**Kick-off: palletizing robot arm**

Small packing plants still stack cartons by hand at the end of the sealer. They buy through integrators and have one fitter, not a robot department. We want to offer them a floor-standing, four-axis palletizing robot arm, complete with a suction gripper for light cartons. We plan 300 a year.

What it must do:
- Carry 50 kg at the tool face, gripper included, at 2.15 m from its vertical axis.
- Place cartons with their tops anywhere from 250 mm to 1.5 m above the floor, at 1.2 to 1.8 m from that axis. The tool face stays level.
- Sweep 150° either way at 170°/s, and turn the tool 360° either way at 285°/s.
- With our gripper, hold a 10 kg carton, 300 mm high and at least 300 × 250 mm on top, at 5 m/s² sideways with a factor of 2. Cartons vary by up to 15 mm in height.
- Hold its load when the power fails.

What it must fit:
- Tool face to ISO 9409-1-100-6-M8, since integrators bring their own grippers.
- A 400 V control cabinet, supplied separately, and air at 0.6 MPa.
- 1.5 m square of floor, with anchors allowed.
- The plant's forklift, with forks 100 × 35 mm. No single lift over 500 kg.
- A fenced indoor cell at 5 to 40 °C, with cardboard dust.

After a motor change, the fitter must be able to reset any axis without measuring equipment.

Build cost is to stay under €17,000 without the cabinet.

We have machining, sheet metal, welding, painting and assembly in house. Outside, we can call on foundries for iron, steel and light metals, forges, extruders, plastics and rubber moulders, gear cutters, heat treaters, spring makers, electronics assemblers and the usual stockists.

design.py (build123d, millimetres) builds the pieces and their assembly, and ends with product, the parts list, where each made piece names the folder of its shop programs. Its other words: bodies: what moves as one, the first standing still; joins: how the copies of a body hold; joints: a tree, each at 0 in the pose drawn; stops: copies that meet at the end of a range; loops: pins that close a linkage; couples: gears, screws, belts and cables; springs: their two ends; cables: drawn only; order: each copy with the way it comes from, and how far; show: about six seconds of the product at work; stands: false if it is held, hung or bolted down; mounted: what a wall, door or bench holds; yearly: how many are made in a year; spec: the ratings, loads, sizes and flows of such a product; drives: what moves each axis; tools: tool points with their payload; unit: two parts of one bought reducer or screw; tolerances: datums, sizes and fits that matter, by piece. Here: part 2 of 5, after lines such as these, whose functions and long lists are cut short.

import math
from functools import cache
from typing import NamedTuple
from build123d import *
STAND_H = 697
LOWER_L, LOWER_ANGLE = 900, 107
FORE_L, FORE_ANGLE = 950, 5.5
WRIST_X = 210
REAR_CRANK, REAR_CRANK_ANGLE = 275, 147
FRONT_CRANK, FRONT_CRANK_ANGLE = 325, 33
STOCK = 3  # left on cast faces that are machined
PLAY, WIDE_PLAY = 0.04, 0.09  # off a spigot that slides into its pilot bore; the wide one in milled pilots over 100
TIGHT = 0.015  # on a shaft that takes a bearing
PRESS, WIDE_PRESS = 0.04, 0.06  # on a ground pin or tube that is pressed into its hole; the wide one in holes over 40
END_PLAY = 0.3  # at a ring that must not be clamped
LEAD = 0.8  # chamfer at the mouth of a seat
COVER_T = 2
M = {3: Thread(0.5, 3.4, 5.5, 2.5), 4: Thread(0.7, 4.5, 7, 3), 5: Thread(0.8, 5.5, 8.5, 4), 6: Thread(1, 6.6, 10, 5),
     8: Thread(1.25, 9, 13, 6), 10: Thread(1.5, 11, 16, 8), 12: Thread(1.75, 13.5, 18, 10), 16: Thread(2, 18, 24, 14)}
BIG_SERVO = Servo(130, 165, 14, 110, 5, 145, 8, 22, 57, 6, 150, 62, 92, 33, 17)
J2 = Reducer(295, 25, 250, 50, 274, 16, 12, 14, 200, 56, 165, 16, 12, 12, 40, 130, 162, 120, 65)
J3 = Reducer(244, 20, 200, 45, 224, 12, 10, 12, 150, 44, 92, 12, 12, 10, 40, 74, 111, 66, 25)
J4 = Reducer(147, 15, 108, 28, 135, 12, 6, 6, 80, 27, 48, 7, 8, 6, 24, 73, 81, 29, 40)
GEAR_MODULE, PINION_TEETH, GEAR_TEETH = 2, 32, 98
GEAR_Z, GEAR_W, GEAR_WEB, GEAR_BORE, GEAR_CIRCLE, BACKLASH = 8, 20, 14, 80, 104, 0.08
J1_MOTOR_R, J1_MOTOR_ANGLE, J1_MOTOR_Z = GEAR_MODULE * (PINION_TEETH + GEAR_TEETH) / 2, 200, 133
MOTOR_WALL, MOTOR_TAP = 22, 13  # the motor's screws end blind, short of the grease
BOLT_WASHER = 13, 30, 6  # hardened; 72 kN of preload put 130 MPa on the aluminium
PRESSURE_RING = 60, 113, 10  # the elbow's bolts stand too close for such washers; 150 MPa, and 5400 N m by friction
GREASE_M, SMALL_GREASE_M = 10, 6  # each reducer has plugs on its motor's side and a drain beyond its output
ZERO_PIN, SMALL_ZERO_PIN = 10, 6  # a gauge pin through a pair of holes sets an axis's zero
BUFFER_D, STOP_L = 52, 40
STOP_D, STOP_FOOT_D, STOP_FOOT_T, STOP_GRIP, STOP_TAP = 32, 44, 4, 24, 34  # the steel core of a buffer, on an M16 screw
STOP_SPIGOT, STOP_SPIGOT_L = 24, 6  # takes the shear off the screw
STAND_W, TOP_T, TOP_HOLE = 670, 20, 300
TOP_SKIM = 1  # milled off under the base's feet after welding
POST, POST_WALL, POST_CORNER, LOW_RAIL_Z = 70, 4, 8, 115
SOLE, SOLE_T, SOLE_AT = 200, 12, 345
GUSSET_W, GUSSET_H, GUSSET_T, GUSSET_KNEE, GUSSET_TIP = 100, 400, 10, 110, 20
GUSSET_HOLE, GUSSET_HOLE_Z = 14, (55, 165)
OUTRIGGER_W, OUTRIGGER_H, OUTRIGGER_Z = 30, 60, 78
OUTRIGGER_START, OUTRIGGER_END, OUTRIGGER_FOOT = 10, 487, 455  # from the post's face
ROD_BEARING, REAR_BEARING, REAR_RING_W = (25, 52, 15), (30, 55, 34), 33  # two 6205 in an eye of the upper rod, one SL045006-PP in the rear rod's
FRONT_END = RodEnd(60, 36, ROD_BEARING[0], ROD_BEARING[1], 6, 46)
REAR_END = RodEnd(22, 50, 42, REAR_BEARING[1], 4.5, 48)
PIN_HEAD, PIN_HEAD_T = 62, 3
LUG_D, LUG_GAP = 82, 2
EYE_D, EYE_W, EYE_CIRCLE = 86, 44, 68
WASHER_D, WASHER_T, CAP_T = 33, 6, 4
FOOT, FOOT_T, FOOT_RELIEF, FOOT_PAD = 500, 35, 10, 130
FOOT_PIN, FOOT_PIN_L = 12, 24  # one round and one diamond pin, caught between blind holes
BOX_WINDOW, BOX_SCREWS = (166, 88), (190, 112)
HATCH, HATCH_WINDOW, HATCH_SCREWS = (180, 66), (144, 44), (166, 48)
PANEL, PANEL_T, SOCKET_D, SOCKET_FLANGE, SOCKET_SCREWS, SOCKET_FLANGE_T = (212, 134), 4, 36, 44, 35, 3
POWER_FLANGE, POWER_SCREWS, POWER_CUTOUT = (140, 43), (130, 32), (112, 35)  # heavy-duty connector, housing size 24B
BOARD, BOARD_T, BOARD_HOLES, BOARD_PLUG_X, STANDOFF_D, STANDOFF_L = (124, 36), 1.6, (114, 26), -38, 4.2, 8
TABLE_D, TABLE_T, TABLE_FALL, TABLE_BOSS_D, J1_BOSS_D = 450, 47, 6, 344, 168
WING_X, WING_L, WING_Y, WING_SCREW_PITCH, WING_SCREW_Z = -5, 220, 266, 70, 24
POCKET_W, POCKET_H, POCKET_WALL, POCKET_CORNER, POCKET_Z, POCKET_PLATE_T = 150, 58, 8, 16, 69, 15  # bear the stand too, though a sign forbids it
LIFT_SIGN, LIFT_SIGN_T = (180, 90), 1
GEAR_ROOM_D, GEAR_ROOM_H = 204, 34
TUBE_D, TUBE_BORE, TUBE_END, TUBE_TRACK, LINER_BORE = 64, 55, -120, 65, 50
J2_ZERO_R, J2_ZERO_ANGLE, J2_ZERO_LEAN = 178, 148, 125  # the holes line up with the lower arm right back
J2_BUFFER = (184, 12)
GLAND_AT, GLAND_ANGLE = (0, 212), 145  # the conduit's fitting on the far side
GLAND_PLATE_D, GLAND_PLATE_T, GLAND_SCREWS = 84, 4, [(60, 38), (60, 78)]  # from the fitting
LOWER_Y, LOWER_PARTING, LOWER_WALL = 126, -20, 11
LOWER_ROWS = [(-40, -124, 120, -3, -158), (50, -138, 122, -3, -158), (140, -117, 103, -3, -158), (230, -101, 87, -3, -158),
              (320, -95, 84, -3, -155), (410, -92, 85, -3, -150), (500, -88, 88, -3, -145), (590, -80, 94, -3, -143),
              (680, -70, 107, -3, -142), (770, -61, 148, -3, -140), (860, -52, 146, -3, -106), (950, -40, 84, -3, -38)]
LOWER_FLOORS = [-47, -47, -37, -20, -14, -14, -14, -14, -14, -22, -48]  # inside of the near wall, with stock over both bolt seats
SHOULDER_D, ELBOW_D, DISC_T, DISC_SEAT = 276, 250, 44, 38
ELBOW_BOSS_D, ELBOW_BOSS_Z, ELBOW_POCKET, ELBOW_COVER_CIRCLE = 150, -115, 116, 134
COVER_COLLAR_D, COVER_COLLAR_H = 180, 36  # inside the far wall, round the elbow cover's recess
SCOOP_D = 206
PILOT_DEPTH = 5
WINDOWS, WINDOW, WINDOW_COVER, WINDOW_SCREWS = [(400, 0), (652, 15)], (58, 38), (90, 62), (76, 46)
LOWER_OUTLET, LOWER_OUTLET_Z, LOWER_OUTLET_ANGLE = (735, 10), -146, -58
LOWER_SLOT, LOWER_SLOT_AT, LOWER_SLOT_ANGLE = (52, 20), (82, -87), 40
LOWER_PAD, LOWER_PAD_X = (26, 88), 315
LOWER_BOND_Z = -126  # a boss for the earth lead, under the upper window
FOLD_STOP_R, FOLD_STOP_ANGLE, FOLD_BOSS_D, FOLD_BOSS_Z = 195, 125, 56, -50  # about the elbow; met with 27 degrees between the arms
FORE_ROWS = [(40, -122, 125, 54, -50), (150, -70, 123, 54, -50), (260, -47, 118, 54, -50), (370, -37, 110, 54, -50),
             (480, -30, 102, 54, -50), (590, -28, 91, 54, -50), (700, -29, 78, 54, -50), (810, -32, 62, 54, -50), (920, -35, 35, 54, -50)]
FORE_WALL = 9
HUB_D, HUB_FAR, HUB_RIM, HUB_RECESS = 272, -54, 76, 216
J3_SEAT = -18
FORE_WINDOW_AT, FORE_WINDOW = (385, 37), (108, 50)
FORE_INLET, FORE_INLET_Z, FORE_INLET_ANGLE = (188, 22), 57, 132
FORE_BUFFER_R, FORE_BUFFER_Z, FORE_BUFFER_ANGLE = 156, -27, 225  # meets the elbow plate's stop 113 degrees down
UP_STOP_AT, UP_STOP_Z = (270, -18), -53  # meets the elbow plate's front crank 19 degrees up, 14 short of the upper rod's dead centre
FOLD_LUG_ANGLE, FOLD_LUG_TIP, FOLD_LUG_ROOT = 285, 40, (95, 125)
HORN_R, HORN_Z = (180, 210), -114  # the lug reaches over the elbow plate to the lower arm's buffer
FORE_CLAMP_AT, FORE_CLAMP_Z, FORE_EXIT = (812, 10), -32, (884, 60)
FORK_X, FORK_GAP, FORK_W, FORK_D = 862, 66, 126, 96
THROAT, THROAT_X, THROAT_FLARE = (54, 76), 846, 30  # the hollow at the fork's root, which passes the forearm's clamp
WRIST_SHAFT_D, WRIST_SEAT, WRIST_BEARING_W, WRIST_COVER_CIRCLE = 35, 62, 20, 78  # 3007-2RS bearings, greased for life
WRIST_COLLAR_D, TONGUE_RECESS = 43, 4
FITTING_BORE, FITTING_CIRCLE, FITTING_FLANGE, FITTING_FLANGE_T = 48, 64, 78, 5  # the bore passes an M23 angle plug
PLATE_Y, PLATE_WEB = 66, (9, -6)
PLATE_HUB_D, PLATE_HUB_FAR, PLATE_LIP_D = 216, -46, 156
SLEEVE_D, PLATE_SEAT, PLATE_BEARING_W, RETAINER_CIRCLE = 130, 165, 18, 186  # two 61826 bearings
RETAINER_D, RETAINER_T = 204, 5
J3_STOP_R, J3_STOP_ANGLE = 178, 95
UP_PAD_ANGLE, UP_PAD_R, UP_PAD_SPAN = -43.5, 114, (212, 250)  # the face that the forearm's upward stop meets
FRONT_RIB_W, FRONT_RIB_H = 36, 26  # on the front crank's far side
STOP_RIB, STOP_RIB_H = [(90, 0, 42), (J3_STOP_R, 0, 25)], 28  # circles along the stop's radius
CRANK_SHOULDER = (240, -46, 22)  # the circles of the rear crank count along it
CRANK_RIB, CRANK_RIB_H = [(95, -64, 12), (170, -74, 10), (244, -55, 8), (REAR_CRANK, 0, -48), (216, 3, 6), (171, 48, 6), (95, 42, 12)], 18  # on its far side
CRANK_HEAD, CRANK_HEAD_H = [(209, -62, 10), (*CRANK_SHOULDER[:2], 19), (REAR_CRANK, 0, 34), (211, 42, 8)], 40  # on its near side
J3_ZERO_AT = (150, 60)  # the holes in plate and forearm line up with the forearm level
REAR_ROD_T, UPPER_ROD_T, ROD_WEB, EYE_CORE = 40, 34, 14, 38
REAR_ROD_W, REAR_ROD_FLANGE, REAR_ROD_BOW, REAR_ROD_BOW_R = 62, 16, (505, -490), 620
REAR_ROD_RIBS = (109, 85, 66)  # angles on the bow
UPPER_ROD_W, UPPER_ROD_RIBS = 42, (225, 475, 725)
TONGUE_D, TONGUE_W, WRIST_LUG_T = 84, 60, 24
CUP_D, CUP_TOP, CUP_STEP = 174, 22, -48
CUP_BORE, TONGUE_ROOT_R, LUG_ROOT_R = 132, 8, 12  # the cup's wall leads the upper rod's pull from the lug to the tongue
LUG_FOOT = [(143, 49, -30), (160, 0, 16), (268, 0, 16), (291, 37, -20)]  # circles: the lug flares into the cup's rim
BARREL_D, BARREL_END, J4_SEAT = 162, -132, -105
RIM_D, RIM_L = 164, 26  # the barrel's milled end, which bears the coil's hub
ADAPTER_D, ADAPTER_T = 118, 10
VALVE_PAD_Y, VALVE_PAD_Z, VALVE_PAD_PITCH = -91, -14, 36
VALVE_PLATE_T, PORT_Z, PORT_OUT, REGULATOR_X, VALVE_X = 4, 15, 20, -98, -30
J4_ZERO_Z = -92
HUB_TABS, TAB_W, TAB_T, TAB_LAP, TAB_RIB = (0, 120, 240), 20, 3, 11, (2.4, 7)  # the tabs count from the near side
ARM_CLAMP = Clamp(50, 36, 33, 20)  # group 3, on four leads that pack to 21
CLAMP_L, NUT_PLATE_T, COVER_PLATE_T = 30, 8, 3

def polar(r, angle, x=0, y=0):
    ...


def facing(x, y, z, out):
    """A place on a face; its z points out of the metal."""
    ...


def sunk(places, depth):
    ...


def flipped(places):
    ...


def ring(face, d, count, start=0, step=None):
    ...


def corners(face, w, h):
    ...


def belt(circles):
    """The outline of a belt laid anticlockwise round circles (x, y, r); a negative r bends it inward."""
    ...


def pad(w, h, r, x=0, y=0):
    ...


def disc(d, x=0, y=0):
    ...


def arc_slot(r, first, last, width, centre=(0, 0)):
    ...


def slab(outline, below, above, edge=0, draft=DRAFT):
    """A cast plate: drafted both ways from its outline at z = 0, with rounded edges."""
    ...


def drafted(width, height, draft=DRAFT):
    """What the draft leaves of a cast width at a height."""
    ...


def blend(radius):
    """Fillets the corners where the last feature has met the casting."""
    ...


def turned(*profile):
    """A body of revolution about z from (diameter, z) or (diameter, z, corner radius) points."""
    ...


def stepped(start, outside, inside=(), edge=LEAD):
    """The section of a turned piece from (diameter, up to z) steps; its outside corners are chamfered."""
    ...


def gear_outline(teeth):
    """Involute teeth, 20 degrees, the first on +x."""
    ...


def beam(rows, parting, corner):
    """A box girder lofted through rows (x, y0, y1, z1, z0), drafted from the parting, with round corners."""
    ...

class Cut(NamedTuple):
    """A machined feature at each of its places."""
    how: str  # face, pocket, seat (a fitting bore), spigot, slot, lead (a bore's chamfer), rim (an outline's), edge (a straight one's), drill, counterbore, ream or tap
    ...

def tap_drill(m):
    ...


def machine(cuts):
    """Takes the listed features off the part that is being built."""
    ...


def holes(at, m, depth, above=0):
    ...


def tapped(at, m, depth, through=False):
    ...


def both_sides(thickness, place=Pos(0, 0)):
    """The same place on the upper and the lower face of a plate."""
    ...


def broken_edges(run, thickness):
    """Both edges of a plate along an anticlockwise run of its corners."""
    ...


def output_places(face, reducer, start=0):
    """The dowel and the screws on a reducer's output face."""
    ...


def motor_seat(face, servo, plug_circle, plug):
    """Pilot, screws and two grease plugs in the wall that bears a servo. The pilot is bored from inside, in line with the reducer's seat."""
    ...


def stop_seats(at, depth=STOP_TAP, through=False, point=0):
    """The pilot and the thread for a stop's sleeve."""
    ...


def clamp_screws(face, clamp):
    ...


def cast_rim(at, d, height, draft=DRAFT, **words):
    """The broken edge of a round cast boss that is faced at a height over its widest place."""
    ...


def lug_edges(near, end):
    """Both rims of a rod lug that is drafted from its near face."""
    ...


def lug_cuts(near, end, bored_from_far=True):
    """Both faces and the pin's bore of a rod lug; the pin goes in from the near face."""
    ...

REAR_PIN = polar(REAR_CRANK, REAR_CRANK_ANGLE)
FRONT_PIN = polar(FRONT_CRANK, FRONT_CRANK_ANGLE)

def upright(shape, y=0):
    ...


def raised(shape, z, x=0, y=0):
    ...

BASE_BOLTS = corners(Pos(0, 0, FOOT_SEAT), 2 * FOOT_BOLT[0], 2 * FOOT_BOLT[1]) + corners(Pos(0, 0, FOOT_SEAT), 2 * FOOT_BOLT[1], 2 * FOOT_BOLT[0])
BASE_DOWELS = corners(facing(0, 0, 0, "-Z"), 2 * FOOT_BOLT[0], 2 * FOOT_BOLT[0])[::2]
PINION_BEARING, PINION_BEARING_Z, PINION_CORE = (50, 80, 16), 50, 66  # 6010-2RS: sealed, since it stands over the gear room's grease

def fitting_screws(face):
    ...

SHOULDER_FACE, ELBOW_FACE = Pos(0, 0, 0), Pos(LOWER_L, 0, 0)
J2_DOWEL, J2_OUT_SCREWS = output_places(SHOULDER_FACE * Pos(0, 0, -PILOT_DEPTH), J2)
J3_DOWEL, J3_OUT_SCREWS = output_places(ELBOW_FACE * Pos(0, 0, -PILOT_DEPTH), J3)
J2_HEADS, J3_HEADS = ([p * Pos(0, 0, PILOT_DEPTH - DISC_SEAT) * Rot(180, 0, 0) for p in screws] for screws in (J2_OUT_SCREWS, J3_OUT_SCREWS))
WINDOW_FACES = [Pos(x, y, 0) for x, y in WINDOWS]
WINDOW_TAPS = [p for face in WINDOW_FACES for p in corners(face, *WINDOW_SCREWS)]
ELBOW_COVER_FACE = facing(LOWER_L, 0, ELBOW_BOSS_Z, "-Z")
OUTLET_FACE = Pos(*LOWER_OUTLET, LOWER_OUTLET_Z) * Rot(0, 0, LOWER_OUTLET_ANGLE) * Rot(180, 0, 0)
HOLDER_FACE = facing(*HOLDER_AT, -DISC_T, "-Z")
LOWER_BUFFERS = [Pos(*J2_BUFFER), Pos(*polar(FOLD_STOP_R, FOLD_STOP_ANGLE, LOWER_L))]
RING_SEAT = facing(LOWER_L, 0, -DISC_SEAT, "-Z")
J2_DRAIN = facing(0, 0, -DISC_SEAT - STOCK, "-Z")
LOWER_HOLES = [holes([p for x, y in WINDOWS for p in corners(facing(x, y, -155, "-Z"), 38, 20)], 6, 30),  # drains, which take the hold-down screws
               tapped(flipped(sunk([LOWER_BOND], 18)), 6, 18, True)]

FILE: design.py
LOWER_CUTS = [
    Cut("face", [SHOULDER_FACE], SHOULDER_D + 2, above=STOCK + 1, cored=J2.carrier - 20),
    Cut("face", [ELBOW_FACE], ELBOW_D + 2, above=STOCK + 1, cored=SLEEVE_D - 20),
    Cut("face", WINDOW_FACES, (WINDOW_COVER[0] + 14, WINDOW_COVER[1] + 14), above=STOCK + 1),
    Cut("counterbore", LOWER_BUFFERS, FOLD_BOSS_D + 2, 0, STOCK + 1), *stop_seats(LOWER_BUFFERS[:1], through=True), *stop_seats(LOWER_BUFFERS[1:]),
    Cut("ream", [Pos(*polar(J2_ZERO_R, J2_ZERO_ANGLE - J2_ZERO_LEAN))], ZERO_PIN, 16),
    Cut("pocket", [SHOULDER_FACE], J2.carrier - 10, above=STOCK + 1), Cut("seat", [SHOULDER_FACE], J2.carrier, PILOT_DEPTH),
    Cut("pocket", [ELBOW_FACE], SLEEVE_D - 10, above=STOCK + 1), Cut("seat", [ELBOW_FACE], SLEEVE_D, PILOT_DEPTH),
    holes(J2_OUT_SCREWS + J3_OUT_SCREWS, 12, DISC_T - PILOT_DEPTH),
    Cut("ream", J2_DOWEL, J2.dowel, 14), Cut("ream", J3_DOWEL, J3.dowel, 14),
    tapped(WINDOW_TAPS, 5, 15, True),
    Cut("counterbore", J2_HEADS, BOLT_WASHER[1] + 1, 0, 5), Cut("pocket", [RING_SEAT], PRESSURE_RING[1] + 1, above=STOCK + 1), tapped([HOLDER_FACE], 6, 14),
    Cut("drill", [SHOULDER_FACE * Pos(0, 0, -PILOT_DEPTH)], tap_drill(GREASE_M), DISC_SEAT, through=True), tapped([J2_DRAIN], GREASE_M, 14),
    Cut("counterbore", [ELBOW_FACE * Pos(0, 0, -PILOT_DEPTH)], 20, DISC_SEAT, through=True),  # reaches the drain in the elbow sleeve
    Cut("face", [OUTLET_FACE], 90, above=STOCK + 1), Cut("counterbore", [OUTLET_FACE], FITTING_BORE, 20, through=True),
    tapped(fitting_screws(OUTLET_FACE), 5, 20, True),
    Cut("pocket", [ELBOW_COVER_FACE], ELBOW_BOSS_D + 4, above=22, cored=ELBOW_POCKET), tapped(ring(ELBOW_COVER_FACE, ELBOW_COVER_CIRCLE, 4, 45), 5, 11),
]
LOWER_EDGES = [Cut("rim", [SHOULDER_FACE], SHOULDER_D - 1.3), Cut("rim", [ELBOW_FACE], ELBOW_D - 1.3), Cut("rim", [OUTLET_FACE], FITTING_FLANGE + 6),
               cast_rim(LOWER_BUFFERS, STOP_FOOT_D + 2, 10), Cut("rim", WINDOW_FACES, tuple(drafted(v + 10, 8, 8) for v in WINDOW_COVER), corner=13),
               Cut("rim", [ELBOW_COVER_FACE], ELBOW_BOSS_D, span=220)]


@cache
def lower_arm_body():
    with BuildPart() as arm:
        add(beam(LOWER_ROWS, LOWER_PARTING, 12))
        with BuildSketch(Plane.XZ) as foot:  # the open foot is cut back on a slant
            Polygon((-60, 0), (-60, -175), (45, -175), (-14, -140), (-36, -DISC_T + 6), (-36, 0), align=None)
            fillet(foot.vertices().sort_by_distance((-14, -140))[0], 40)
        extrude(amount=SHOULDER_D, both=True, mode=Mode.SUBTRACT)
        for x, d in ((0, SHOULDER_D), (LOWER_L, ELBOW_D)):
            add(raised(turned((0, STOCK), (d - 1.5, STOCK), (d, LOWER_PARTING), (d - 1.5, -DISC_T, 8), (0, -DISC_T)), 0, x))
            blend(4)
        add(raised(turned((0, -30), (ELBOW_BOSS_D + 5, -30), (ELBOW_BOSS_D, ELBOW_BOSS_Z - STOCK), (0, ELBOW_BOSS_Z - STOCK)), 0, LOWER_L))
        blend(5)
        for x, y in WINDOWS:
            add(raised(slab(pad(WINDOW_COVER[0] + 10, WINDOW_COVER[1] + 10, 14, x, y), 0, 8 + STOCK, draft=8), -8))
        add(raised(slab(disc(48, *J2_BUFFER), 0, 8 + STOCK, draft=8), -8))
        add(raised(slab(pad(*LOWER_PAD, 5, LOWER_PAD_X), 0, 5, 1.5, 8), -5))
        x, y, _ = LOWER_BUFFERS[1].position
        add(raised(slab(belt([(x, y, FOLD_BOSS_D / 2), (x - 40, y - 50, 20), (x + 45, y - 34, 20)]), LOWER_PARTING - FOLD_BOSS_Z, -LOWER_PARTING - 5, 4), LOWER_PARTING))
        add(raised(slab(disc(STOP_FOOT_D + 2, x, y), 0, 10 + STOCK), -10))
        add(raised(slab(disc(88, *LOWER_OUTLET), 14 + STOCK, 0, draft=8), LOWER_OUTLET_Z + 14))
    return arm.part


def lower_arm_openings():
    """The scoop over the shoulder's screws, the well over the elbow's, and the two windows."""
    floor = -DISC_SEAT - STOCK
    return [turned((0, floor), (SCOOP_D, floor, 6), (SCOOP_D - 8, -195), (0, -195)),
            raised(turned((0, floor), (ELBOW_POCKET + 6, floor, 4), (ELBOW_POCKET, -165), (0, -165)), 0, LOWER_L),
            *(raised(slab(pad(*WINDOW, 10, x, y), 0, 55), -25) for x, y in WINDOWS)]


@cache
def lower_arm_room():
    """The cored hollow, open at the foot, at the slot in the front wall, at the elbow's screws and at both windows"""
    rows = [(x - 20 * (x < 0), y0 + LOWER_WALL + 2, y1 - LOWER_WALL - 2, floor, far + LOWER_WALL + 6 * (x > 800))
            for (x, y0, y1, _, far), floor in zip(LOWER_ROWS, LOWER_FLOORS)]
    with BuildPart() as room:
        add(beam(rows, None, 8))
        x, y, _ = LOWER_BUFFERS[1].position
        add([slab(disc(FOLD_BOSS_D, x, y), -FOLD_BOSS_Z, 0), raised(slab(disc(22, *WINDOWS[1]), 0, 12), LOWER_BOND_Z - 12)], mode=Mode.SUBTRACT)
        add(raised(slab(disc(COVER_COLLAR_D, LOWER_L), 0, COVER_COLLAR_H, 6), ELBOW_BOSS_Z + LOWER_WALL - COVER_COLLAR_H), mode=Mode.SUBTRACT)
        with BuildSketch(Plane.XZ.offset(100)):
            with Locations(LOWER_SLOT_AT):
                SlotOverall(*LOWER_SLOT, rotation=LOWER_SLOT_ANGLE)
        extrude(amount=50)
        add(lower_arm_openings())
    return room.part


def make_lower_arm():
    with BuildPart() as arm:
        add(lower_arm_body())
        add(lower_arm_room(), mode=Mode.SUBTRACT)
        machine(LOWER_HOLES + LOWER_CUTS)
        machine(LOWER_EDGES)
    return arm.part


# ======================================================================== Forearm
J3_CASE_FACE = facing(0, 0, J3_SEAT, "-Z")
J3_MOTOR_FACE = Pos(0, 0, J3_SEAT + J3.motor)
J3_CASE_SCREWS = ring(J3_CASE_FACE, J3.circle, J3.bolts, 180 / J3.bolts)
INLET_FACE = Pos(*FORE_INLET, FORE_INLET_Z) * Rot(0, 0, FORE_INLET_ANGLE)
FORK_FACES = [facing(FORE_L, 0, FORK_W / 2, "+Z"), facing(FORE_L, 0, -FORK_W / 2, "-Z")]
FORK_TAPS = [p for face in FORK_FACES for p in ring(face, WRIST_COVER_CIRCLE, 4, 45)]
FORE_BUFFER = Rot(0, 0, FORE_BUFFER_ANGLE) * facing(FORE_BUFFER_R, 0, FORE_BUFFER_Z, "+X")
UP_STOP = facing(*UP_STOP_AT, UP_STOP_Z, "-Z")
FORE_CLAMP_SCREWS = clamp_screws(facing(*FORE_CLAMP_AT, FORE_ROWS[-1][-1], "-Z"), ARM_CLAMP)
FORE_CUTS = [
    Cut("pocket", [J3_CASE_FACE], J3.flange + 6, above=J3_SEAT - HUB_FAR + 1, cored=J3.spigot - 2 * STOCK),
    Cut("seat", [J3_CASE_FACE], J3.spigot, J3.spigot_l + 3, cored=J3.spigot - 30),
    tapped(J3_CASE_SCREWS, 10, 23),
    Cut("pocket", [J3_MOTOR_FACE], 186, above=STOCK + 1, cored=BIG_SERVO.pilot - 4 * STOCK),
    *motor_seat(J3_MOTOR_FACE, BIG_SERVO, 160, GREASE_M),
    Cut("face", [INLET_FACE], 90, above=STOCK + 1), Cut("counterbore", [INLET_FACE], FITTING_BORE, 16, through=True),
    tapped(fitting_screws(INLET_FACE), 5, 14, True),
    Cut("face", FORK_FACES, FORK_D + 2, above=STOCK + 1),
    Cut("pocket", FORK_FACES[:1], WRIST_SEAT - 0.5, FORK_W / 4, cored=WRIST_SEAT - 4 * STOCK), Cut("lead", FORK_FACES[:1], WRIST_SEAT),
    Cut("seat", FORK_FACES[1:], WRIST_SEAT, FORK_W + 1, cored=WRIST_SEAT - 4 * STOCK, through=True),
    tapped(FORK_TAPS, 5, 12),
    Cut("counterbore", [UP_STOP], 50, 0, STOCK + 1), *stop_seats([UP_STOP], through=True),
    Cut("ream", [facing(*J3_ZERO_AT, HUB_FAR, "-Z")], ZERO_PIN, 16, through=True), holes(FORE_CLAMP_SCREWS, 6, 20),
]
FORE_EDGES = [cast_rim(FORK_FACES, FORK_D, FORK_W / 2), cast_rim([INLET_FACE], FITTING_FLANGE + 10, 9, 8), cast_rim([UP_STOP], STOP_FOOT_D + 3, 20),
              Cut("lead", [facing(0, 0, HUB_FAR, "-Z")], J3.flange + 6)]
FORE_TIES = [Pos(x, y, 55) for x, y in ((165, 98), (330, -14), (770, 22))]  # for the hold-down screws
FORE_HOLES = [holes(FORE_TIES + flipped(sunk(FORE_TIES, 110)), 6, 22)]
FORE_WALLS = [Cut("face", [FORE_BUFFER], (76, 80), above=STOCK + 2)]
FORE_WALL_TAPS = stop_seats([FORE_BUFFER], FORE_BUFFER_R - J3.flange / 2 - 2, True, 0.3 * STOP_SPIGOT)


@cache
def forearm_body():
    with BuildPart() as arm:
        add(beam(FORE_ROWS, 0, 12))
        floor = J3_SEAT + J3.motor + STOCK
        add(turned((0, HUB_FAR), (HUB_D - 3, HUB_FAR, 4), (HUB_D, 0), (HUB_D - 3, floor - 1, 4), (HUB_D - 22, floor + 2, 4), (HUB_D - 28, HUB_RIM, 4),
                   (HUB_RECESS + 6, HUB_RIM, 4), (HUB_RECESS, floor, 4), (0, floor)))
        blend(10)
        add(slab(disc(FORK_D, FORE_L), FORK_W / 2 + STOCK, FORK_W / 2 + STOCK))
        blend(4)
        add(raised(slab(disc(88, *FORE_INLET), 0, 9 + STOCK, draft=8), FORE_INLET_Z - 9))
        root, top = HUB_D / 2 - 18, FORE_BUFFER_R + STOCK - 4
        add(slab(belt([(root, -36, 4), (top, -21, 4), (top, 21, 4), (root, 36, 4)]), -HUB_FAR - 1, 0), rotation=(0, 0, FORE_BUFFER_ANGLE))
        add(raised(slab(disc(STOP_FOOT_D + 3, *UP_STOP_AT), 20 + STOCK, 0), UP_STOP_Z + 20))

        # The lug under the hub, with its horn
        inner, outer = HORN_R[0] + 6, HORN_R[1] - 6
        lug = belt([(100, 6, 6), (outer, 6, 6), (outer, FOLD_LUG_TIP, 6), (*FOLD_LUG_ROOT, 6)])
        horn = belt([(inner, 6, 4.5), (outer, 6, 4.5), (outer, FOLD_LUG_TIP, 4.5), (inner, FOLD_LUG_TIP + 13, 4.5)])
        add([slab(lug, -HUB_FAR - 1, 0, 2), raised(slab(horn, -HORN_Z - 44, 0, 2), -44)], rotation=(0, 0, FOLD_LUG_ANGLE))
    return arm.part


def forearm_openings():
    """The window through both sides, and the fork's eye."""
    return [slab(pad(*FORE_WINDOW, 22, *FORE_WINDOW_AT), 80, 80), slab(disc(WRIST_SEAT - 2 * STOCK + 1, FORE_L), 85, 85)]


def forearm_throat():
    """The funnel to which the hollow narrows, so that belly and back thicken into the fork's root"""
    y, w, h = FORE_CLAMP_AT[1], THROAT[0] / 2, THROAT[1] / 2
    flare = THROAT_X * math.tan(math.radians(THROAT_FLARE))
    rows = [(x, y - w - more, y + w + more, h + more, -h - more) for x, more in ((0, flare), (THROAT_X, 0), (FORE_L, 0))]
    with BuildPart() as throat:
        add([beam(rows[:2], 0, 6), beam(rows[1:], 0, 6)])
    return throat.part


@cache
def forearm_rooms():
    """The cored hollows: girder with its windows and the fork's slot, and the elbow reducer's room"""
    rows = [(x, y0 + FORE_WALL, y1 - FORE_WALL, min(near - FORE_WALL, 28 + (920 - x) / 7), max(far + FORE_WALL, -28 - (920 - x) / 7))
            for x, y0, y1, near, far in FORE_ROWS]
    with BuildPart() as girder:
        add(beam(rows, 0, 6))
        add(forearm_throat(), mode=Mode.INTERSECT)
        Cylinder(HUB_D / 2, 2 * HUB_RIM, mode=Mode.SUBTRACT)
        add([raised(slab(disc(STOP_FOOT_D, *UP_STOP_AT), 0, STOP_TAP - 2), UP_STOP_Z),
             raised(slab(pad(CLAMP_L + 4, ARM_CLAMP.w + 6, 4, *FORE_CLAMP_AT), 0, 16), FORE_CLAMP_Z - 16)], mode=Mode.SUBTRACT)
        with BuildSketch(Plane.XZ):
            with Locations((FORK_X, 0)):
                RectangleRounded(170, FORK_GAP, 10, align=(Align.MIN, Align.CENTER))
        extrude(amount=75, both=True)
        add(forearm_openings())
    bore, pilot, floor = J3.spigot - 2 * STOCK, BIG_SERVO.pilot - 4 * STOCK, -J3.motor + MOTOR_WALL
    with BuildPart() as hub:
        with Locations(J3_CASE_FACE):
            add(turned((0, 65), (J3.flange - 3, 65), (J3.flange, STOCK), (bore, STOCK), (bore, -J3.spigot_l + 2), (bore - 16, floor, 5), (pilot, floor),
                       (pilot, -J3.motor - STOCK), (pilot - 4, -J3.motor - 35), (0, -J3.motor - 35)))
    return [girder.part, hub.part]


def make_forearm():
    with BuildPart() as arm:
        add(forearm_body())
        add(forearm_rooms(), mode=Mode.SUBTRACT)
        machine(FORE_HOLES + FORE_CUTS + FORE_WALLS + FORE_WALL_TAPS)
        machine(FORE_EDGES)
    return arm.part


# ======================================================================== Elbow plate
PLATE_FAR = facing(0, 0, PLATE_HUB_FAR, "-Z")
PLATE_ENDS = [REAR_END, FRONT_END]
PLATE_LUGS = [Pos(*at, PLATE_Y - end.lug_y) for at, end in zip((REAR_PIN, FRONT_PIN), PLATE_ENDS)]
PLATE_STRIKER = Pos(*polar(J3_STOP_R, J3_STOP_ANGLE), PLATE_WEB[0] + 0.5)
RETAINER_TAPS = ring(PLATE_FAR, RETAINER_CIRCLE, 6)
PLATE_HOLES = [holes([Pos(*polar(r, angle), PLATE_WEB[0]) for r, angle in ((195, 23), (135, 66), (135, 120), (140, 176))], 6, PLATE_WEB[0] + CRANK_RIB_H + 1)]  # for the hold-down screws
PLATE_CUTS = [
    Cut("face", [PLATE_FAR], PLATE_HUB_D + 2, above=STOCK + 1, cored=PLATE_LIP_D - 2 * STOCK),
    Cut("pocket", [PLATE_FAR], PLATE_LIP_D, PLATE_WEB[0] - PLATE_HUB_FAR + 1, cored=PLATE_LIP_D - 4 * STOCK, through=True),
    Cut("seat", [PLATE_FAR], PLATE_SEAT, 2 * PLATE_BEARING_W, cored=PLATE_LIP_D),
    tapped(RETAINER_TAPS, 5, 12),
    *lug_cuts(PLATE_LUGS[0], REAR_END, False), *lug_cuts(PLATE_LUGS[1], FRONT_END, False),
    Cut("counterbore", [PLATE_STRIKER], 50, 0, STOCK), *stop_seats([PLATE_STRIKER], PLATE_WEB[0] + STOP_RIB_H + 1, True),
    Cut("ream", [facing(*J3_ZERO_AT, PLATE_WEB[1], "-Z")], ZERO_PIN, 15, through=True),
]
PLATE_EDGES = [cast_rim([face], d, abs(face.position.Z))
               for face, d in ((PLATE_FAR, PLATE_HUB_D), (PLATE_LUGS[0], LUG_D), (*flipped(sunk(PLATE_LUGS[1:], FRONT_END.lug_t)), LUG_D))]

@cache
def elbow_plate_body():
    near, far = PLATE_WEB
    stop, (along, across, corner) = polar(J3_STOP_R, J3_STOP_ANGLE), CRANK_SHOULDER
    shoulder = *polar(across, REAR_CRANK_ANGLE + 90, *polar(along, REAR_CRANK_ANGLE)), corner
    with BuildPart() as plate:
        add(slab(belt([(0, 0, PLATE_HUB_D / 2 + 4), (*FRONT_PIN, 36), (110, 225, -100), (*stop, 27), (-86, 266, -80), shoulder, (*REAR_PIN, 36)]), -far, near, 3))
        add(slab(disc(PLATE_HUB_D), -PLATE_HUB_FAR + STOCK, 0))
        add(slab(belt([(*polar(90, FRONT_CRANK_ANGLE), FRONT_RIB_W / 2), (*FRONT_PIN, FRONT_RIB_W / 2)]), FRONT_RIB_H, 0, 4, 3))
        blend(5)
        add(slab(disc(STOP_FOOT_D + 2, *stop), STOP_RIB_H - 2, near + STOCK))
        blend(2)
        for lug, end in zip(PLATE_LUGS, PLATE_ENDS):
            x, y, z = lug.position
            add(slab(disc(LUG_D, x, y), end.lug_t - z + STOCK, z + STOCK))
            blend(3)

        # Ribs that lead the stops' force to the rear rod, between the sweeps of the rod and of both buffers
        add(slab(belt(STOP_RIB), STOP_RIB_H, 0, 4, 3), rotation=(0, 0, J3_STOP_ANGLE))
        add([slab(belt(CRANK_RIB), CRANK_RIB_H, 0, 3, 3), slab(belt(CRANK_HEAD), 0, CRANK_HEAD_H, 4, 3)], rotation=(0, 0, REAR_CRANK_ANGLE))
        first, last = UP_PAD_SPAN
        add(slab(belt([(UP_PAD_R - 6, first, 6), (UP_PAD_R - 6, last, 6), (56, (first + last) / 2, 8)]), 24, 0, 3), rotation=(0, 0, UP_PAD_ANGLE))
        add(turned((0, PLATE_HUB_FAR - 5), (PLATE_LIP_D - 4, PLATE_HUB_FAR - 5), (PLATE_LIP_D - 8, 0), (PLATE_LIP_D - 7, near + 2), (0, near + 2)), mode=Mode.SUBTRACT)
    return plate.part


def make_elbow_plate():
    with BuildPart() as plate:
        add(elbow_plate_body())
        machine(PLATE_HOLES + PLATE_CUTS)
        machine(PLATE_EDGES)
    return plate.part


# ======================================================================== Levelling rods
def eye_faces(length):
    return [facing(x, 0, -EYE_W / 2, "-Z") for x in (0, length)]


def rod_cuts(length, end):
    near, far = [Pos(x, 0, EYE_W / 2) for x in (0, length)], eye_faces(length)
    return [Cut("face", near + far, EYE_D + 2, above=STOCK + 1),
            Cut("pocket", near, end.lip_d, end.lip + 2, cored=EYE_CORE - 2),
            Cut("seat", far, end.seat, EYE_W - end.lip, cored=EYE_CORE - 2),
            tapped([p for face in far for p in ring(face, EYE_CIRCLE, 4, 45)], 5, 12)]


def rod_body(length, outline, pockets, thickness):
    """An I-section with cross ribs between two eyes."""
    half = EYE_W / 2 + STOCK
    with BuildPart() as rod:
        add(slab(outline, thickness / 2, thickness / 2, 4))
        for pocket in pockets:
            hollow = raised(slab(pocket, (thickness - ROD_WEB) / 2 + 1, 0, 3, 8), thickness / 2 + 1)
            add([hollow, hollow.mirror(Plane.XY)], mode=Mode.SUBTRACT)
        with Locations((0, 0, 0), (length, 0, 0)):
            add(slab(disc(EYE_D), half, half))
            blend(4)
            add(turned((0, -half), (EYE_CORE + 3, -half), (EYE_CORE, 0), (EYE_CORE + 3, half), (0, half)), mode=Mode.SUBTRACT)
    return rod.part


@cache
def rear_rod_body():
    """Bowed, to clear the shoulder's reducer when the lower arm leans forward.
    Of ductile iron 600-3, since it holds the elbow plate against both of its stops: 240 MPa at the elbow's peak torque, against 370."""
    w, r, p = REAR_ROD_W / 2, REAR_ROD_BOW_R, REAR_ROD_W / 2 - REAR_ROD_FLANGE
    first, middle, last = (polar(r, angle, *REAR_ROD_BOW) for angle in REAR_ROD_RIBS)

    def straight(a, b):
        way = (Vector(b) - Vector(a)).normalized()
        return belt([(*tuple(Vector(a) + way * 68)[:2], p), (*tuple(Vector(b) - way * 20)[:2], p)])

    outline = belt([(0, 0, w), (*REAR_ROD_BOW, w - r), (LOWER_L, 0, w), (*REAR_ROD_BOW, r + w)])
    pockets = [straight((0, 0), first), *(arc_slot(r, a + 2, b - 2, 2 * p, REAR_ROD_BOW) for b, a in zip(REAR_ROD_RIBS, REAR_ROD_RIBS[1:])), straight((LOWER_L, 0), last)]
    return rod_body(LOWER_L, outline, pockets, REAR_ROD_T)


@cache
def upper_rod_body():
    ends = (EYE_D / 2 + 2, *UPPER_ROD_RIBS, FORE_L - EYE_D / 2 - 2)
    pockets = [pad(b - a - 8, UPPER_ROD_W - 14, 8, (a + b) / 2) for a, b in zip(ends, ends[1:])]
    return rod_body(FORE_L, belt([(0, 0, UPPER_ROD_W / 2), (FORE_L, 0, UPPER_ROD_W / 2)]), pockets, UPPER_ROD_T)


REAR_ROD_TIES = [Pos(*at, ROD_WEB / 2)  # for the hold-down screws
                 for at in (polar(75, 17.5), *(polar(REAR_ROD_BOW_R, angle, *REAR_ROD_BOW) for angle in (90, 61)))]
REAR_ROD_HOLES = [holes(REAR_ROD_TIES, 6, ROD_WEB)]
REAR_ROD_ENDS = [Pos(x, 0, EYE_W / 2) * Rot(0, 0, angle) for x, angle in ((0, 198), (LOWER_L, -29))]  # x points away from the neck, which stays uncut
REAR_ROD_EDGES = [cast_rim(REAR_ROD_ENDS + flipped(sunk(REAR_ROD_ENDS, EYE_W)), EYE_D, EYE_W / 2, span=260)]
UPPER_ROD_EDGES = [cast_rim(eye_faces(FORE_L) + flipped(sunk(eye_faces(FORE_L), EYE_W)), EYE_D, EYE_W / 2)]


def make_rear_rod():
    with BuildPart() as rod:
        add(rear_rod_body())
        machine(REAR_ROD_HOLES + rod_cuts(LOWER_L, REAR_END))
        machine(REAR_ROD_EDGES)
    return rod.part


def make_upper_rod():
    with BuildPart() as rod:
        add(upper_rod_body())
        machine(rod_cuts(FORE_L, FRONT_END))
        machine(UPPER_ROD_EDGES)
    return rod.part


# ======================================================================== Wrist
J4_SEAT_FACE = facing(WRIST_X, 0, J4_SEAT, "-Z")
J4_CASE_SCREWS = ring(J4_SEAT_FACE, J4.circle, J4.bolts, 180 / J4.bolts)
TONGUE_FACES = [facing(0, -TONGUE_W / 2, 0, "-Y"), facing(0, TONGUE_W / 2, 0, "+Y")]
WRIST_LUG = facing(FRONT_PIN[0], FRONT_END.lug_y, FRONT_PIN[1], "-Y")
VALVE_PAD = facing(WRIST_X, VALVE_PAD_Y, VALVE_PAD_Z, "-Y")
VALVE_PAD_TAPS = [VALVE_PAD * Pos(0, k * VALVE_PAD_PITCH / 2) for k in (-1, 1)]
WRIST_TIES = [facing(x, y, z, "-Y") for x, y, z in ((70, -24, -8), (100, -24, -20), (210, FRONT_END.lug_y, 50), (240, FRONT_END.lug_y, 85))]  # for the hold-down screws
BARREL_FACE = facing(WRIST_X, 0, BARREL_END, "-Z")
RIM_TAPS = [tapped([Pos(WRIST_X, 0, BARREL_END + TAB_LAP / 2) * Rot(0, 0, angle) * facing(0, -RIM_D / 2, 0, "-Y") for angle in HUB_TABS], 4, (RIM_D - J4.flange) / 2, True)]
WRIST_HOLES = [holes(WRIST_TIES, 6, 48)]
WRIST_CUTS = [
    Cut("face", TONGUE_FACES, TONGUE_D + 2, above=STOCK + 1),
    Cut("pocket", TONGUE_FACES, WRIST_COLLAR_D + 0.5, TONGUE_RECESS), Cut("lead", TONGUE_FACES, WRIST_COLLAR_D + 0.5),
    Cut("seat", sunk(TONGUE_FACES[1:], TONGUE_RECESS), WRIST_SHAFT_D, TONGUE_W - TONGUE_RECESS + 1, through=True), Cut("lead", sunk(TONGUE_FACES[:1], TONGUE_RECESS), WRIST_SHAFT_D),
    Cut("ream", [facing(WRIST_X, BARREL_D / 2, J4_ZERO_Z, "+Y")], SMALL_ZERO_PIN, 8),
    *lug_cuts(WRIST_LUG, FRONT_END),
    Cut("face", [VALVE_PAD], (56, 66), above=STOCK + 1), tapped(VALVE_PAD_TAPS, 6, 15),
    Cut("face", [BARREL_FACE], RIM_D + 2 * STOCK, above=STOCK + 3, cored=J4.flange - 6), Cut("spigot", [BARREL_FACE], RIM_D, RIM_L + 2),
    Cut("pocket", [J4_SEAT_FACE], J4.flange + 2, above=J4_SEAT - BARREL_END + 1, cored=ADAPTER_D - 2 * STOCK),
    Cut("seat", [J4_SEAT_FACE], ADAPTER_D, 44, cored=ADAPTER_D - 2 * STOCK, through=True),
    tapped(J4_CASE_SCREWS, 6, 17),
]
WRIST_EDGES = [cast_rim(TONGUE_FACES, TONGUE_D, TONGUE_W / 2), *lug_edges(WRIST_LUG, FRONT_END)]


def wrist_lug_outline(grow=0):
    return belt([(x, z, r + grow) for x, z, r in [(*FRONT_PIN, LUG_D / 2 - 4), *LUG_FOOT, (480, 40, -208)]])


@cache
def wrist_body():
    with BuildPart() as wrist:
        rim = [(RIM_D + 4, BARREL_END - STOCK), (RIM_D + 4, BARREL_END + RIM_L - 2), (BARREL_D, BARREL_END + RIM_L + 1)]
        add(raised(turned((0, BARREL_END - STOCK), *rim, (BARREL_D, CUP_STEP - 4), (CUP_D, CUP_STEP, 3), (CUP_D, CUP_TOP - 2.5, 4), (CUP_BORE - 6, CUP_TOP), (0, CUP_TOP)), 0, WRIST_X))
        add(upright(slab(belt([(0, 0, TONGUE_D / 2 - 4), (160, -52, 20), (160, 0, 18)]), 22, 22, 5)))
        blend(TONGUE_ROOT_R)
        add(upright(slab(disc(TONGUE_D), TONGUE_W / 2 + STOCK, TONGUE_W / 2 + STOCK)))
        blend(5)
        near = FRONT_END.lug_y + 2
        with BuildPart():
            add(upright(slab(wrist_lug_outline(), WRIST_LUG_T + 2 * LUG_ROOT_R, 0, 3), near - 2 * LUG_ROOT_R))
            with BuildSketch(Plane.YZ):
                with Locations((near, CUP_TOP - 2.5)):
                    RectangleRounded(CUP_D, FRONT_CRANK, LUG_ROOT_R, align=(Align.MAX, Align.MIN))
            extrude(amount=2 * WRIST_X, mode=Mode.SUBTRACT)
        add(upright(slab(disc(LUG_D, *FRONT_PIN), FRONT_END.lug_t + 2 * STOCK, 0), FRONT_END.lug_y - STOCK))
        add(upright(slab(pad(50, 60, 8, WRIST_X, VALVE_PAD_Z), 0, 20 + STOCK), VALVE_PAD_Y + 20))
    return wrist.part


@cache
def wrist_room():
    """The cored bore for the J4 cartridge"""
    bore, skirt = ADAPTER_D - 2 * STOCK, J4.flange - 4
    return raised(turned((0, BARREL_END - STOCK), (skirt, BARREL_END - STOCK), (skirt, J4_SEAT - STOCK), (bore, J4_SEAT - STOCK), (bore, -72), (CUP_BORE, -54, 10),
                         (CUP_BORE, CUP_TOP), (2 * FRONT_END.lug_y, CUP_TOP + 14), (0, CUP_TOP + 14)), 0, WRIST_X)


def make_wrist():
    with BuildPart() as wrist:
        add(wrist_body())
        add(wrist_room(), mode=Mode.SUBTRACT)
        machine(WRIST_HOLES + WRIST_CUTS + RIM_TAPS)
        machine(WRIST_EDGES)
    return wrist.part


# ======================================================================== Stand
POST_AT, POST_L, RAIL_L = (STAND_W - POST) / 2, STAND_H + TOP_SKIM - TOP_T - SOLE_T, STAND_W - 2 * POST
VENT = [Cut("drill", [facing(-POST / 2, 0, 200, "-X")], 4, POST_WALL + 2, through=True)]  # lets the air out while welding
TOP_FACE = Pos(0, 0, TOP_T - TOP_SKIM)
TOP_DOWELS = [TOP_FACE * Pos(p.position.X, p.position.Y) for p in BASE_DOWELS]
TOP_HOLES = [holes(ring(Pos(0, 0, TOP_T), FOOT - 60, 4), 6, TOP_T)]  # for the hold-down screws
TOP_PADS = [Cut("pocket", corners(TOP_FACE, FOOT - FOOT_PAD, FOOT - FOOT_PAD), (FOOT_PAD + 10, FOOT_PAD + 10), above=TOP_SKIM)]
TOP_EDGES = [Cut("rim", both_sides(TOP_T), (STAND_W, STAND_W), corner=POST_CORNER), Cut("lead", both_sides(TOP_T), TOP_HOLE)]
TOP_CUTS = [tapped([TOP_FACE * Pos(p.position.X, p.position.Y) for p in BASE_BOLTS], 16, TOP_T, True), Cut("ream", TOP_DOWELS, FOOT_PIN, FOOT_PIN_L / 2)]
GUSSET_CORNERS = [(0, 0), (GUSSET_W, 0), (GUSSET_W, GUSSET_KNEE), (GUSSET_TIP, GUSSET_H), (0, GUSSET_H)]
GUSSET_EDGES = broken_edges(GUSSET_CORNERS[1:], GUSSET_T)  # the other two sides are welded
OUTRIGGER_CUTS = [holes([Pos(OUTRIGGER_FOOT, 0, OUTRIGGER_H / 2)], 12, OUTRIGGER_H)]


def box_tube(w, h, length, cuts=(), wall=POST_WALL, corner=POST_CORNER):
    with BuildPart() as tube:
        with BuildSketch():
            RectangleRounded(w, h, corner)
            RectangleRounded(w - 2 * wall, h - 2 * wall, corner - wall, mode=Mode.SUBTRACT)
        extrude(amount=length)
        if cuts:
            machine(cuts)
    return tube.part


def make_post():
    return box_tube(POST, POST, POST_L, VENT)


def make_rail():
    return box_tube(POST, POST, RAIL_L, VENT)


def top_plate_blank():
    with BuildPart() as plate:
        with BuildSketch():
            RectangleRounded(STAND_W, STAND_W, POST_CORNER)
            Circle(TOP_HOLE / 2, mode=Mode.SUBTRACT)
        extrude(amount=TOP_T)
    return plate.part


def make_top_plate():
    with BuildPart() as plate:
        add(top_plate_blank())
        machine(TOP_HOLES + TOP_PADS + TOP_CUTS + TOP_EDGES)
    return plate.part


def make_sole_plate():
    with BuildPart() as plate:
        with BuildSketch():
            RectangleRounded(SOLE, SOLE, 10)
            with Locations(corners(Pos(0, 0), SOLE - 56, SOLE - 56)[:2] + [Pos(SOLE / 2 - 28, 28 - SOLE / 2)]):
                Circle(M[16].clearance / 2, mode=Mode.SUBTRACT)  # M16 floor anchors
        extrude(amount=SOLE_T)
    return plate.part


def make_gusset():
    with BuildPart() as gusset:
        with BuildSketch():
            Polygon(*GUSSET_CORNERS, align=None)
            with Locations([(GUSSET_W / 2, z) for z in GUSSET_HOLE_Z]):
                Circle(GUSSET_HOLE / 2, mode=Mode.SUBTRACT)
        extrude(amount=GUSSET_T)
        machine(GUSSET_EDGES)
    return gusset.part


def make_outrigger():
    with BuildPart() as bar:
        with BuildSketch(Plane.YZ.offset(OUTRIGGER_START)):
            Rectangle(OUTRIGGER_W, OUTRIGGER_H)
        extrude(amount=OUTRIGGER_END - OUTRIGGER_START)
        machine(OUTRIGGER_CUTS)
    return bar.part


# ======================================================================== Covers and plates
def cover(outline, thickness, screws, m, cuts=()):
    """A flat piece with clearance holes."""
    with BuildPart() as plate:
        with BuildSketch():
            add(outline)
            with Locations(screws):
                Circle(M[m].clearance / 2, mode=Mode.SUBTRACT)
        extrude(amount=thickness)
        if cuts:
            machine(cuts)
    return plate.part


POWER_SOCKET, ENCODER_SOCKET, SIGNAL_SOCKET = Pos(-12, -23, PANEL_T), Pos(58, 23, PANEL_T), Pos(2, 24, PANEL_T)  # no plug fits another's socket
AIR_INLET, EARTH_STUD = Pos(-52, 24, PANEL_T), Pos(72, -26, PANEL_T)
SOCKET_TAPS = corners(POWER_SOCKET, *POWER_SCREWS) + corners(ENCODER_SOCKET, SOCKET_SCREWS, SOCKET_SCREWS)
PANEL_CUTS = [tapped(SOCKET_TAPS, 4, PANEL_T, True)]
HATCH_STANDOFFS = corners(Pos(0, 0, COVER_T), *BOARD_HOLES)
CELL_HOLDER_PEGS = [(-0.2, 9.7), (46.3, -2.2)]  # Keystone 2460
HATCH_CUTS = [Cut("ream", HATCH_STANDOFFS, STANDOFF_D, COVER_T, through=True)]
VALVE_SCREWS = [Pos(VALVE_X - 9, PORT_Z + k * 15, VALVE_PLATE_T) for k in (-1, 1)]
REGULATOR_SCREWS = [Pos(REGULATOR_X + k * 19, PORT_Z + k * 14, VALVE_PLATE_T) for k in (-1, 1)]
JUNCTION, JUNCTION_AT, JUNCTION_SCREW_PITCH, JUNCTION_PORT_PITCH = (50, 24, 16), (-97, -15), 40, 18  # behind the valve plate
JUNCTION_FACE, PLATE_CLIP = facing(*JUNCTION_AT, 0, "-Z"), facing(-118, 30, 0, "-Z") * Rot(0, 0, 180)
JUNCTION_SCREWS = [Pos(k * JUNCTION_SCREW_PITCH / 2, -4) for k in (-1, 1)]
JUNCTION_PORTS = [facing(k * JUNCTION_PORT_PITCH / 2, JUNCTION[1] / 2, JUNCTION[2] / 2, "+Y") for k in (-1, 1)]
VALVE_PLATE_CUTS = [tapped([*VALVE_SCREWS, *REGULATOR_SCREWS, *(JUNCTION_FACE * p for p in JUNCTION_SCREWS), PLATE_CLIP], 4, VALVE_PLATE_T, True)]


def make_connector_plate():
    with BuildSketch() as outline:
        RectangleRounded(*PANEL, 6)
        for place, d in ((ENCODER_SOCKET, SOCKET_D + 1), (SIGNAL_SOCKET, 16.5), (AIR_INLET, 20.5), (EARTH_STUD, M[6].clearance)):
            with Locations(sunk([place], PANEL_T)):
                Circle(d / 2, mode=Mode.SUBTRACT)
        with Locations(sunk([POWER_SOCKET], PANEL_T)):
            RectangleRounded(*POWER_CUTOUT, 2, mode=Mode.SUBTRACT)
        with Locations((PANEL[0] / 2, 0)):
            SlotOverall(40, 18, mode=Mode.SUBTRACT)  # round the base's bonding screw
    return cover(outline.sketch, PANEL_T, corners(Pos(0, 0), *BOX_SCREWS), 6, PANEL_CUTS)


def make_battery_hatch():
    return cover(pad(*HATCH, 4), COVER_T, corners(Pos(0, 0), *HATCH_SCREWS), 5, HATCH_CUTS)


def make_battery_board():
    """Keeps the encoders' turn counts while the cabinet is off"""
    with BuildPart() as board:
        with BuildSketch():
            RectangleRounded(*BOARD, 2)
            with GridLocations(*BOARD_HOLES, 2, 2):
                Circle(3.2 / 2, mode=Mode.SUBTRACT)
            with Locations(CELL_HOLDER_PEGS):
                Circle(2.6 / 2, mode=Mode.SUBTRACT)
        extrude(amount=BOARD_T)
    return board.part


def make_window_cover():
    return cover(pad(*WINDOW_COVER, 10), COVER_T, corners(Pos(0, 0), *WINDOW_SCREWS), 5)


def make_elbow_cover():
    return cover(disc(ELBOW_BOSS_D), COVER_T, ring(Pos(0, 0), ELBOW_COVER_CIRCLE, 4, 45), 5)


def make_retainer():
    return cover(disc(RETAINER_D) - disc(PLATE_LIP_D), RETAINER_T, ring(Pos(0, 0), RETAINER_CIRCLE, 6), 5)


def make_valve_plate():
    return cover(pad(152, 68, 6, -51, 4), VALVE_PLATE_T, [Pos(0, k * VALVE_PAD_PITCH / 2) for k in (-1, 1)], 6, VALVE_PLATE_CUTS)


CONDUIT_PLATE_CUTS = [tapped(fitting_screws(Pos(0, 0, GLAND_PLATE_T) * Rot(0, 0, -GLAND_ANGLE)), 5, GLAND_PLATE_T, True)]


def make_conduit_plate():
    outline = belt([(0, 0, GLAND_PLATE_D / 2), *((*at, 12) for at in GLAND_SCREWS)]) - disc(FITTING_BORE)
    return cover(outline, GLAND_PLATE_T, GLAND_SCREWS, 6, CONDUIT_PLATE_CUTS)


def make_fork_pocket():
    return box_tube(POCKET_W, POCKET_H, WING_L, wall=POCKET_WALL, corner=POCKET_CORNER)


def make_lift_sign():
    """Printed: not to be lifted with the stand"""
    with BuildPart() as sign:
        extrude(pad(*LIFT_SIGN, 4), LIFT_SIGN_T, dir=(0, 0, 1))
    return sign.part


def make_pocket_plate():
    top, bottom = POCKET_Z + POCKET_H / 2 + 6 - WING_SCREW_Z, -18
    return cover(pad(WING_L, top - bottom, 5, 0, (top + bottom) / 2), POCKET_PLATE_T, [Pos(k * WING_SCREW_PITCH, 0) for k in (-1, 0, 1)], 12)


# ======================================================================== Turned pieces
def lathe_piece(section, cuts=()):
    with BuildPart() as piece:
        add(turned(*section))
        if cuts:
            machine(cuts)
    return piece.part


# ---- Waist gears and cable tube
GEAR_SECTION = stepped(0, [(GEAR_MODULE * (GEAR_TEETH + 2), GEAR_W)], [(GEAR_BORE, GEAR_WEB), (2 * GEAR_BORE, GEAR_W)], 0.4)
GEAR_SCREWS = ring(Pos(0, 0, GEAR_WEB), GEAR_CIRCLE, 6)
GEAR_CUTS = [holes(GEAR_SCREWS, 6, GEAR_WEB)]
PINION_START, PINION_SEAT = GEAR_Z - 1 - J1_MOTOR_Z, PINION_BEARING_Z - J1_MOTOR_Z  # from the motor's flange
PINION_W, PINION_FLOOR, PINION_END = GEAR_W + 3, -BIG_SERVO.shaft_l - 2, -BIG_SERVO.pilot_l - 1
PINION_SECTION = stepped(PINION_START, [(GEAR_MODULE * (PINION_TEETH + 2), PINION_START + PINION_W), (57, PINION_SEAT),
                                        (PINION_BEARING[0] + TIGHT, PINION_SEAT + PINION_BEARING[2] + 2), (PINION_BEARING[0] - 2, PINION_END)],
                         [(WASHER_D + 1, PINION_FLOOR), (BIG_SERVO.shaft, PINION_END)], 0.4)
PINION_SPACER_L = -BIG_SERVO.pilot_l - PINION_SEAT - PINION_BEARING[2] - END_PLAY  # the motor locates the pinion, so its bearing floats
PINION_SPACER_SECTION = stepped(0, [(PINION_BEARING[1] - 0.2, PINION_SPACER_L)], [(70, PINION_SPACER_L)], 0.5)
KEYWAY = 2.8  # DIN 6885 for a 6 mm key
TUBE_NOSE, TUBE_CONE_Z, LINER_SEAT, LINER_SEAT_L = TUBE_TRACK - 4, (2, 9), TUBE_BORE + 3, 12  # the cone opens the seal's lip, DIN 3760
TUBE_JOURNALS = [(TUBE_TRACK, GEAR_ROOM_H - 3), (TUBE_D + 8, GEAR_ROOM_H), (TUBE_D + WIDE_PRESS, TABLE_T)]
TUBE_SECTION = [(TUBE_NOSE - 2 * LEAD, TUBE_END), (TUBE_NOSE, TUBE_END + LEAD), (TUBE_NOSE, TUBE_CONE_Z[0]), (TUBE_TRACK, TUBE_CONE_Z[1]),
                *stepped(TUBE_END, TUBE_JOURNALS, [(TUBE_BORE, TABLE_T - LINER_SEAT_L), (LINER_SEAT, TABLE_T)])[2:]]
LINER_ENDS = TUBE_END - 6, TABLE_T + 5  # it stands out of the steel at both ends
LINER_SECTION = [*stepped(LINER_ENDS[0], [(TUBE_BORE - 0.5, TABLE_T - LINER_SEAT_L + 1), (LINER_SEAT + 0.1, TABLE_T), (TUBE_D - 2, LINER_ENDS[1])], edge=0.3)[:-2],
                 (LINER_BORE + 4, LINER_ENDS[1]), (LINER_BORE, LINER_ENDS[1] - 5), (LINER_BORE, LINER_ENDS[0] + 4), (LINER_BORE + 2, LINER_ENDS[0])]


def keyway(servo, bottom, top):
    return Solid.make_box(servo.shaft / 2 + KEYWAY, servo.key, top - bottom).moved(Pos(0, -servo.key / 2, bottom))


def make_centre_gear():
    with BuildPart() as gear:
        extrude(gear_outline(GEAR_TEETH), GEAR_W, dir=(0, 0, 1))
        add(turned(*GEAR_SECTION), mode=Mode.INTERSECT)
        machine(GEAR_CUTS)
    return gear.part


def make_pinion():
    with BuildPart() as pinion:
        extrude(raised(gear_outline(PINION_TEETH), PINION_START), -PINION_START, dir=(0, 0, 1))
        add(turned(*PINION_SECTION), mode=Mode.INTERSECT)
        add(keyway(BIG_SERVO, PINION_FLOOR, PINION_END), mode=Mode.SUBTRACT)
    return pinion.part


def make_pinion_spacer():
    return lathe_piece(PINION_SPACER_SECTION)


def make_cable_tube():
    return lathe_piece(TUBE_SECTION)


def make_tube_liner():
    return lathe_piece(LINER_SECTION)


# ---- Stops: the ring is bonded to its core, so no steel stands in the way of its squeeze
STOP_SECTION = stepped(-STOP_SPIGOT_L, [(STOP_SPIGOT - WIDE_PLAY, 0), (STOP_FOOT_D, STOP_FOOT_T), (STOP_D - 0.2, STOP_L)], [(17, STOP_GRIP), (M[16].head + 1, STOP_L)], 0.5)


def make_stop_sleeve():
    return lathe_piece(STOP_SECTION)


# ---- Elbow sleeve, from the reducer's output face
CARRIER_RECESS, SLEEVE_FLOOR = 60, 12
SLEEVE_L = LOWER_Y + PILOT_DEPTH + J3_SEAT - J3.out
SLEEVE_SHOULDER = PLATE_Y - PLATE_HUB_FAR + J3_SEAT - J3.out
PLATE_BEARING_Z = SLEEVE_SHOULDER - 2 * PLATE_BEARING_W
SPACER_L = PLATE_BEARING_Z - END_PLAY  # short, so that the bolts seat the sleeve on the reducer
SLEEVE_SECTION = stepped(1 - PILOT_DEPTH, [(CARRIER_RECESS - PLAY, 0), (SLEEVE_D + TIGHT, SLEEVE_SHOULDER), (SLEEVE_D + 10, SLEEVE_L - PILOT_DEPTH - 1), (SLEEVE_D - WIDE_PLAY, SLEEVE_L)],
                         [(0, SLEEVE_FLOOR), (CARRIER_RECESS, SLEEVE_L)])
SLEEVE_DOWEL, SLEEVE_SCREWS = output_places(Pos(0, 0, SLEEVE_L), J3)
SLEEVE_CUTS = [holes(SLEEVE_SCREWS, 12, SLEEVE_L), Cut("ream", SLEEVE_DOWEL + flipped(sunk(SLEEVE_DOWEL, SLEEVE_L)), J3.dowel, 14),
               tapped([facing(0, 0, 1 - PILOT_DEPTH, "-Z")], GREASE_M, SLEEVE_FLOOR + PILOT_DEPTH - 1, True)]
RING_SECTION = stepped(0, [PRESSURE_RING[1:]], [PRESSURE_RING[::2]], 0.5)
RING_CUTS = [holes(output_places(Pos(0, 0, PRESSURE_RING[2]), J3)[1], 12, PRESSURE_RING[2])]
SLEEVE_SPACER_SECTION = stepped(0, [(SLEEVE_D + 10, SPACER_L)], [(SLEEVE_D + 0.2, SPACER_L)], 0.5)


def make_elbow_sleeve():
    return lathe_piece(SLEEVE_SECTION, SLEEVE_CUTS)


def make_pressure_ring():
    return lathe_piece(RING_SECTION, RING_CUTS)


def make_sleeve_spacer():
    return lathe_piece(SLEEVE_SPACER_SECTION)


# ---- Rod ends, from the lug's near face
EYE_BEARING_Z = FRONT_END.lug_t + LUG_GAP + FRONT_END.lip
PIN_END = EYE_BEARING_Z + 2 * ROD_BEARING[2]
PIN_JOURNALS = [(FRONT_END.pin + PRESS, FRONT_END.lug_t), (FRONT_END.pin + TIGHT, PIN_END - 1)]
PIN_SECTION = stepped(-PIN_HEAD_T, [(PIN_HEAD, 0), *PIN_JOURNALS])
PIN_CUTS = [tapped([Pos(0, 0, PIN_END - 1)], 8, 22)]
PIN_SPACER_SECTION = stepped(0, [(WASHER_D, LUG_GAP + FRONT_END.lip)], [(FRONT_END.pin + 0.2, LUG_GAP + FRONT_END.lip)], 0.4)
COUNTERSINK = [(2.24 * 8, WASHER_T), (M[8].clearance, WASHER_T - (2.24 * 8 - M[8].clearance) / 2), (M[8].clearance, 0)]
WASHER_SECTION = [*stepped(0, [(WASHER_D, WASHER_T)], edge=0.5)[:4], *COUNTERSINK]
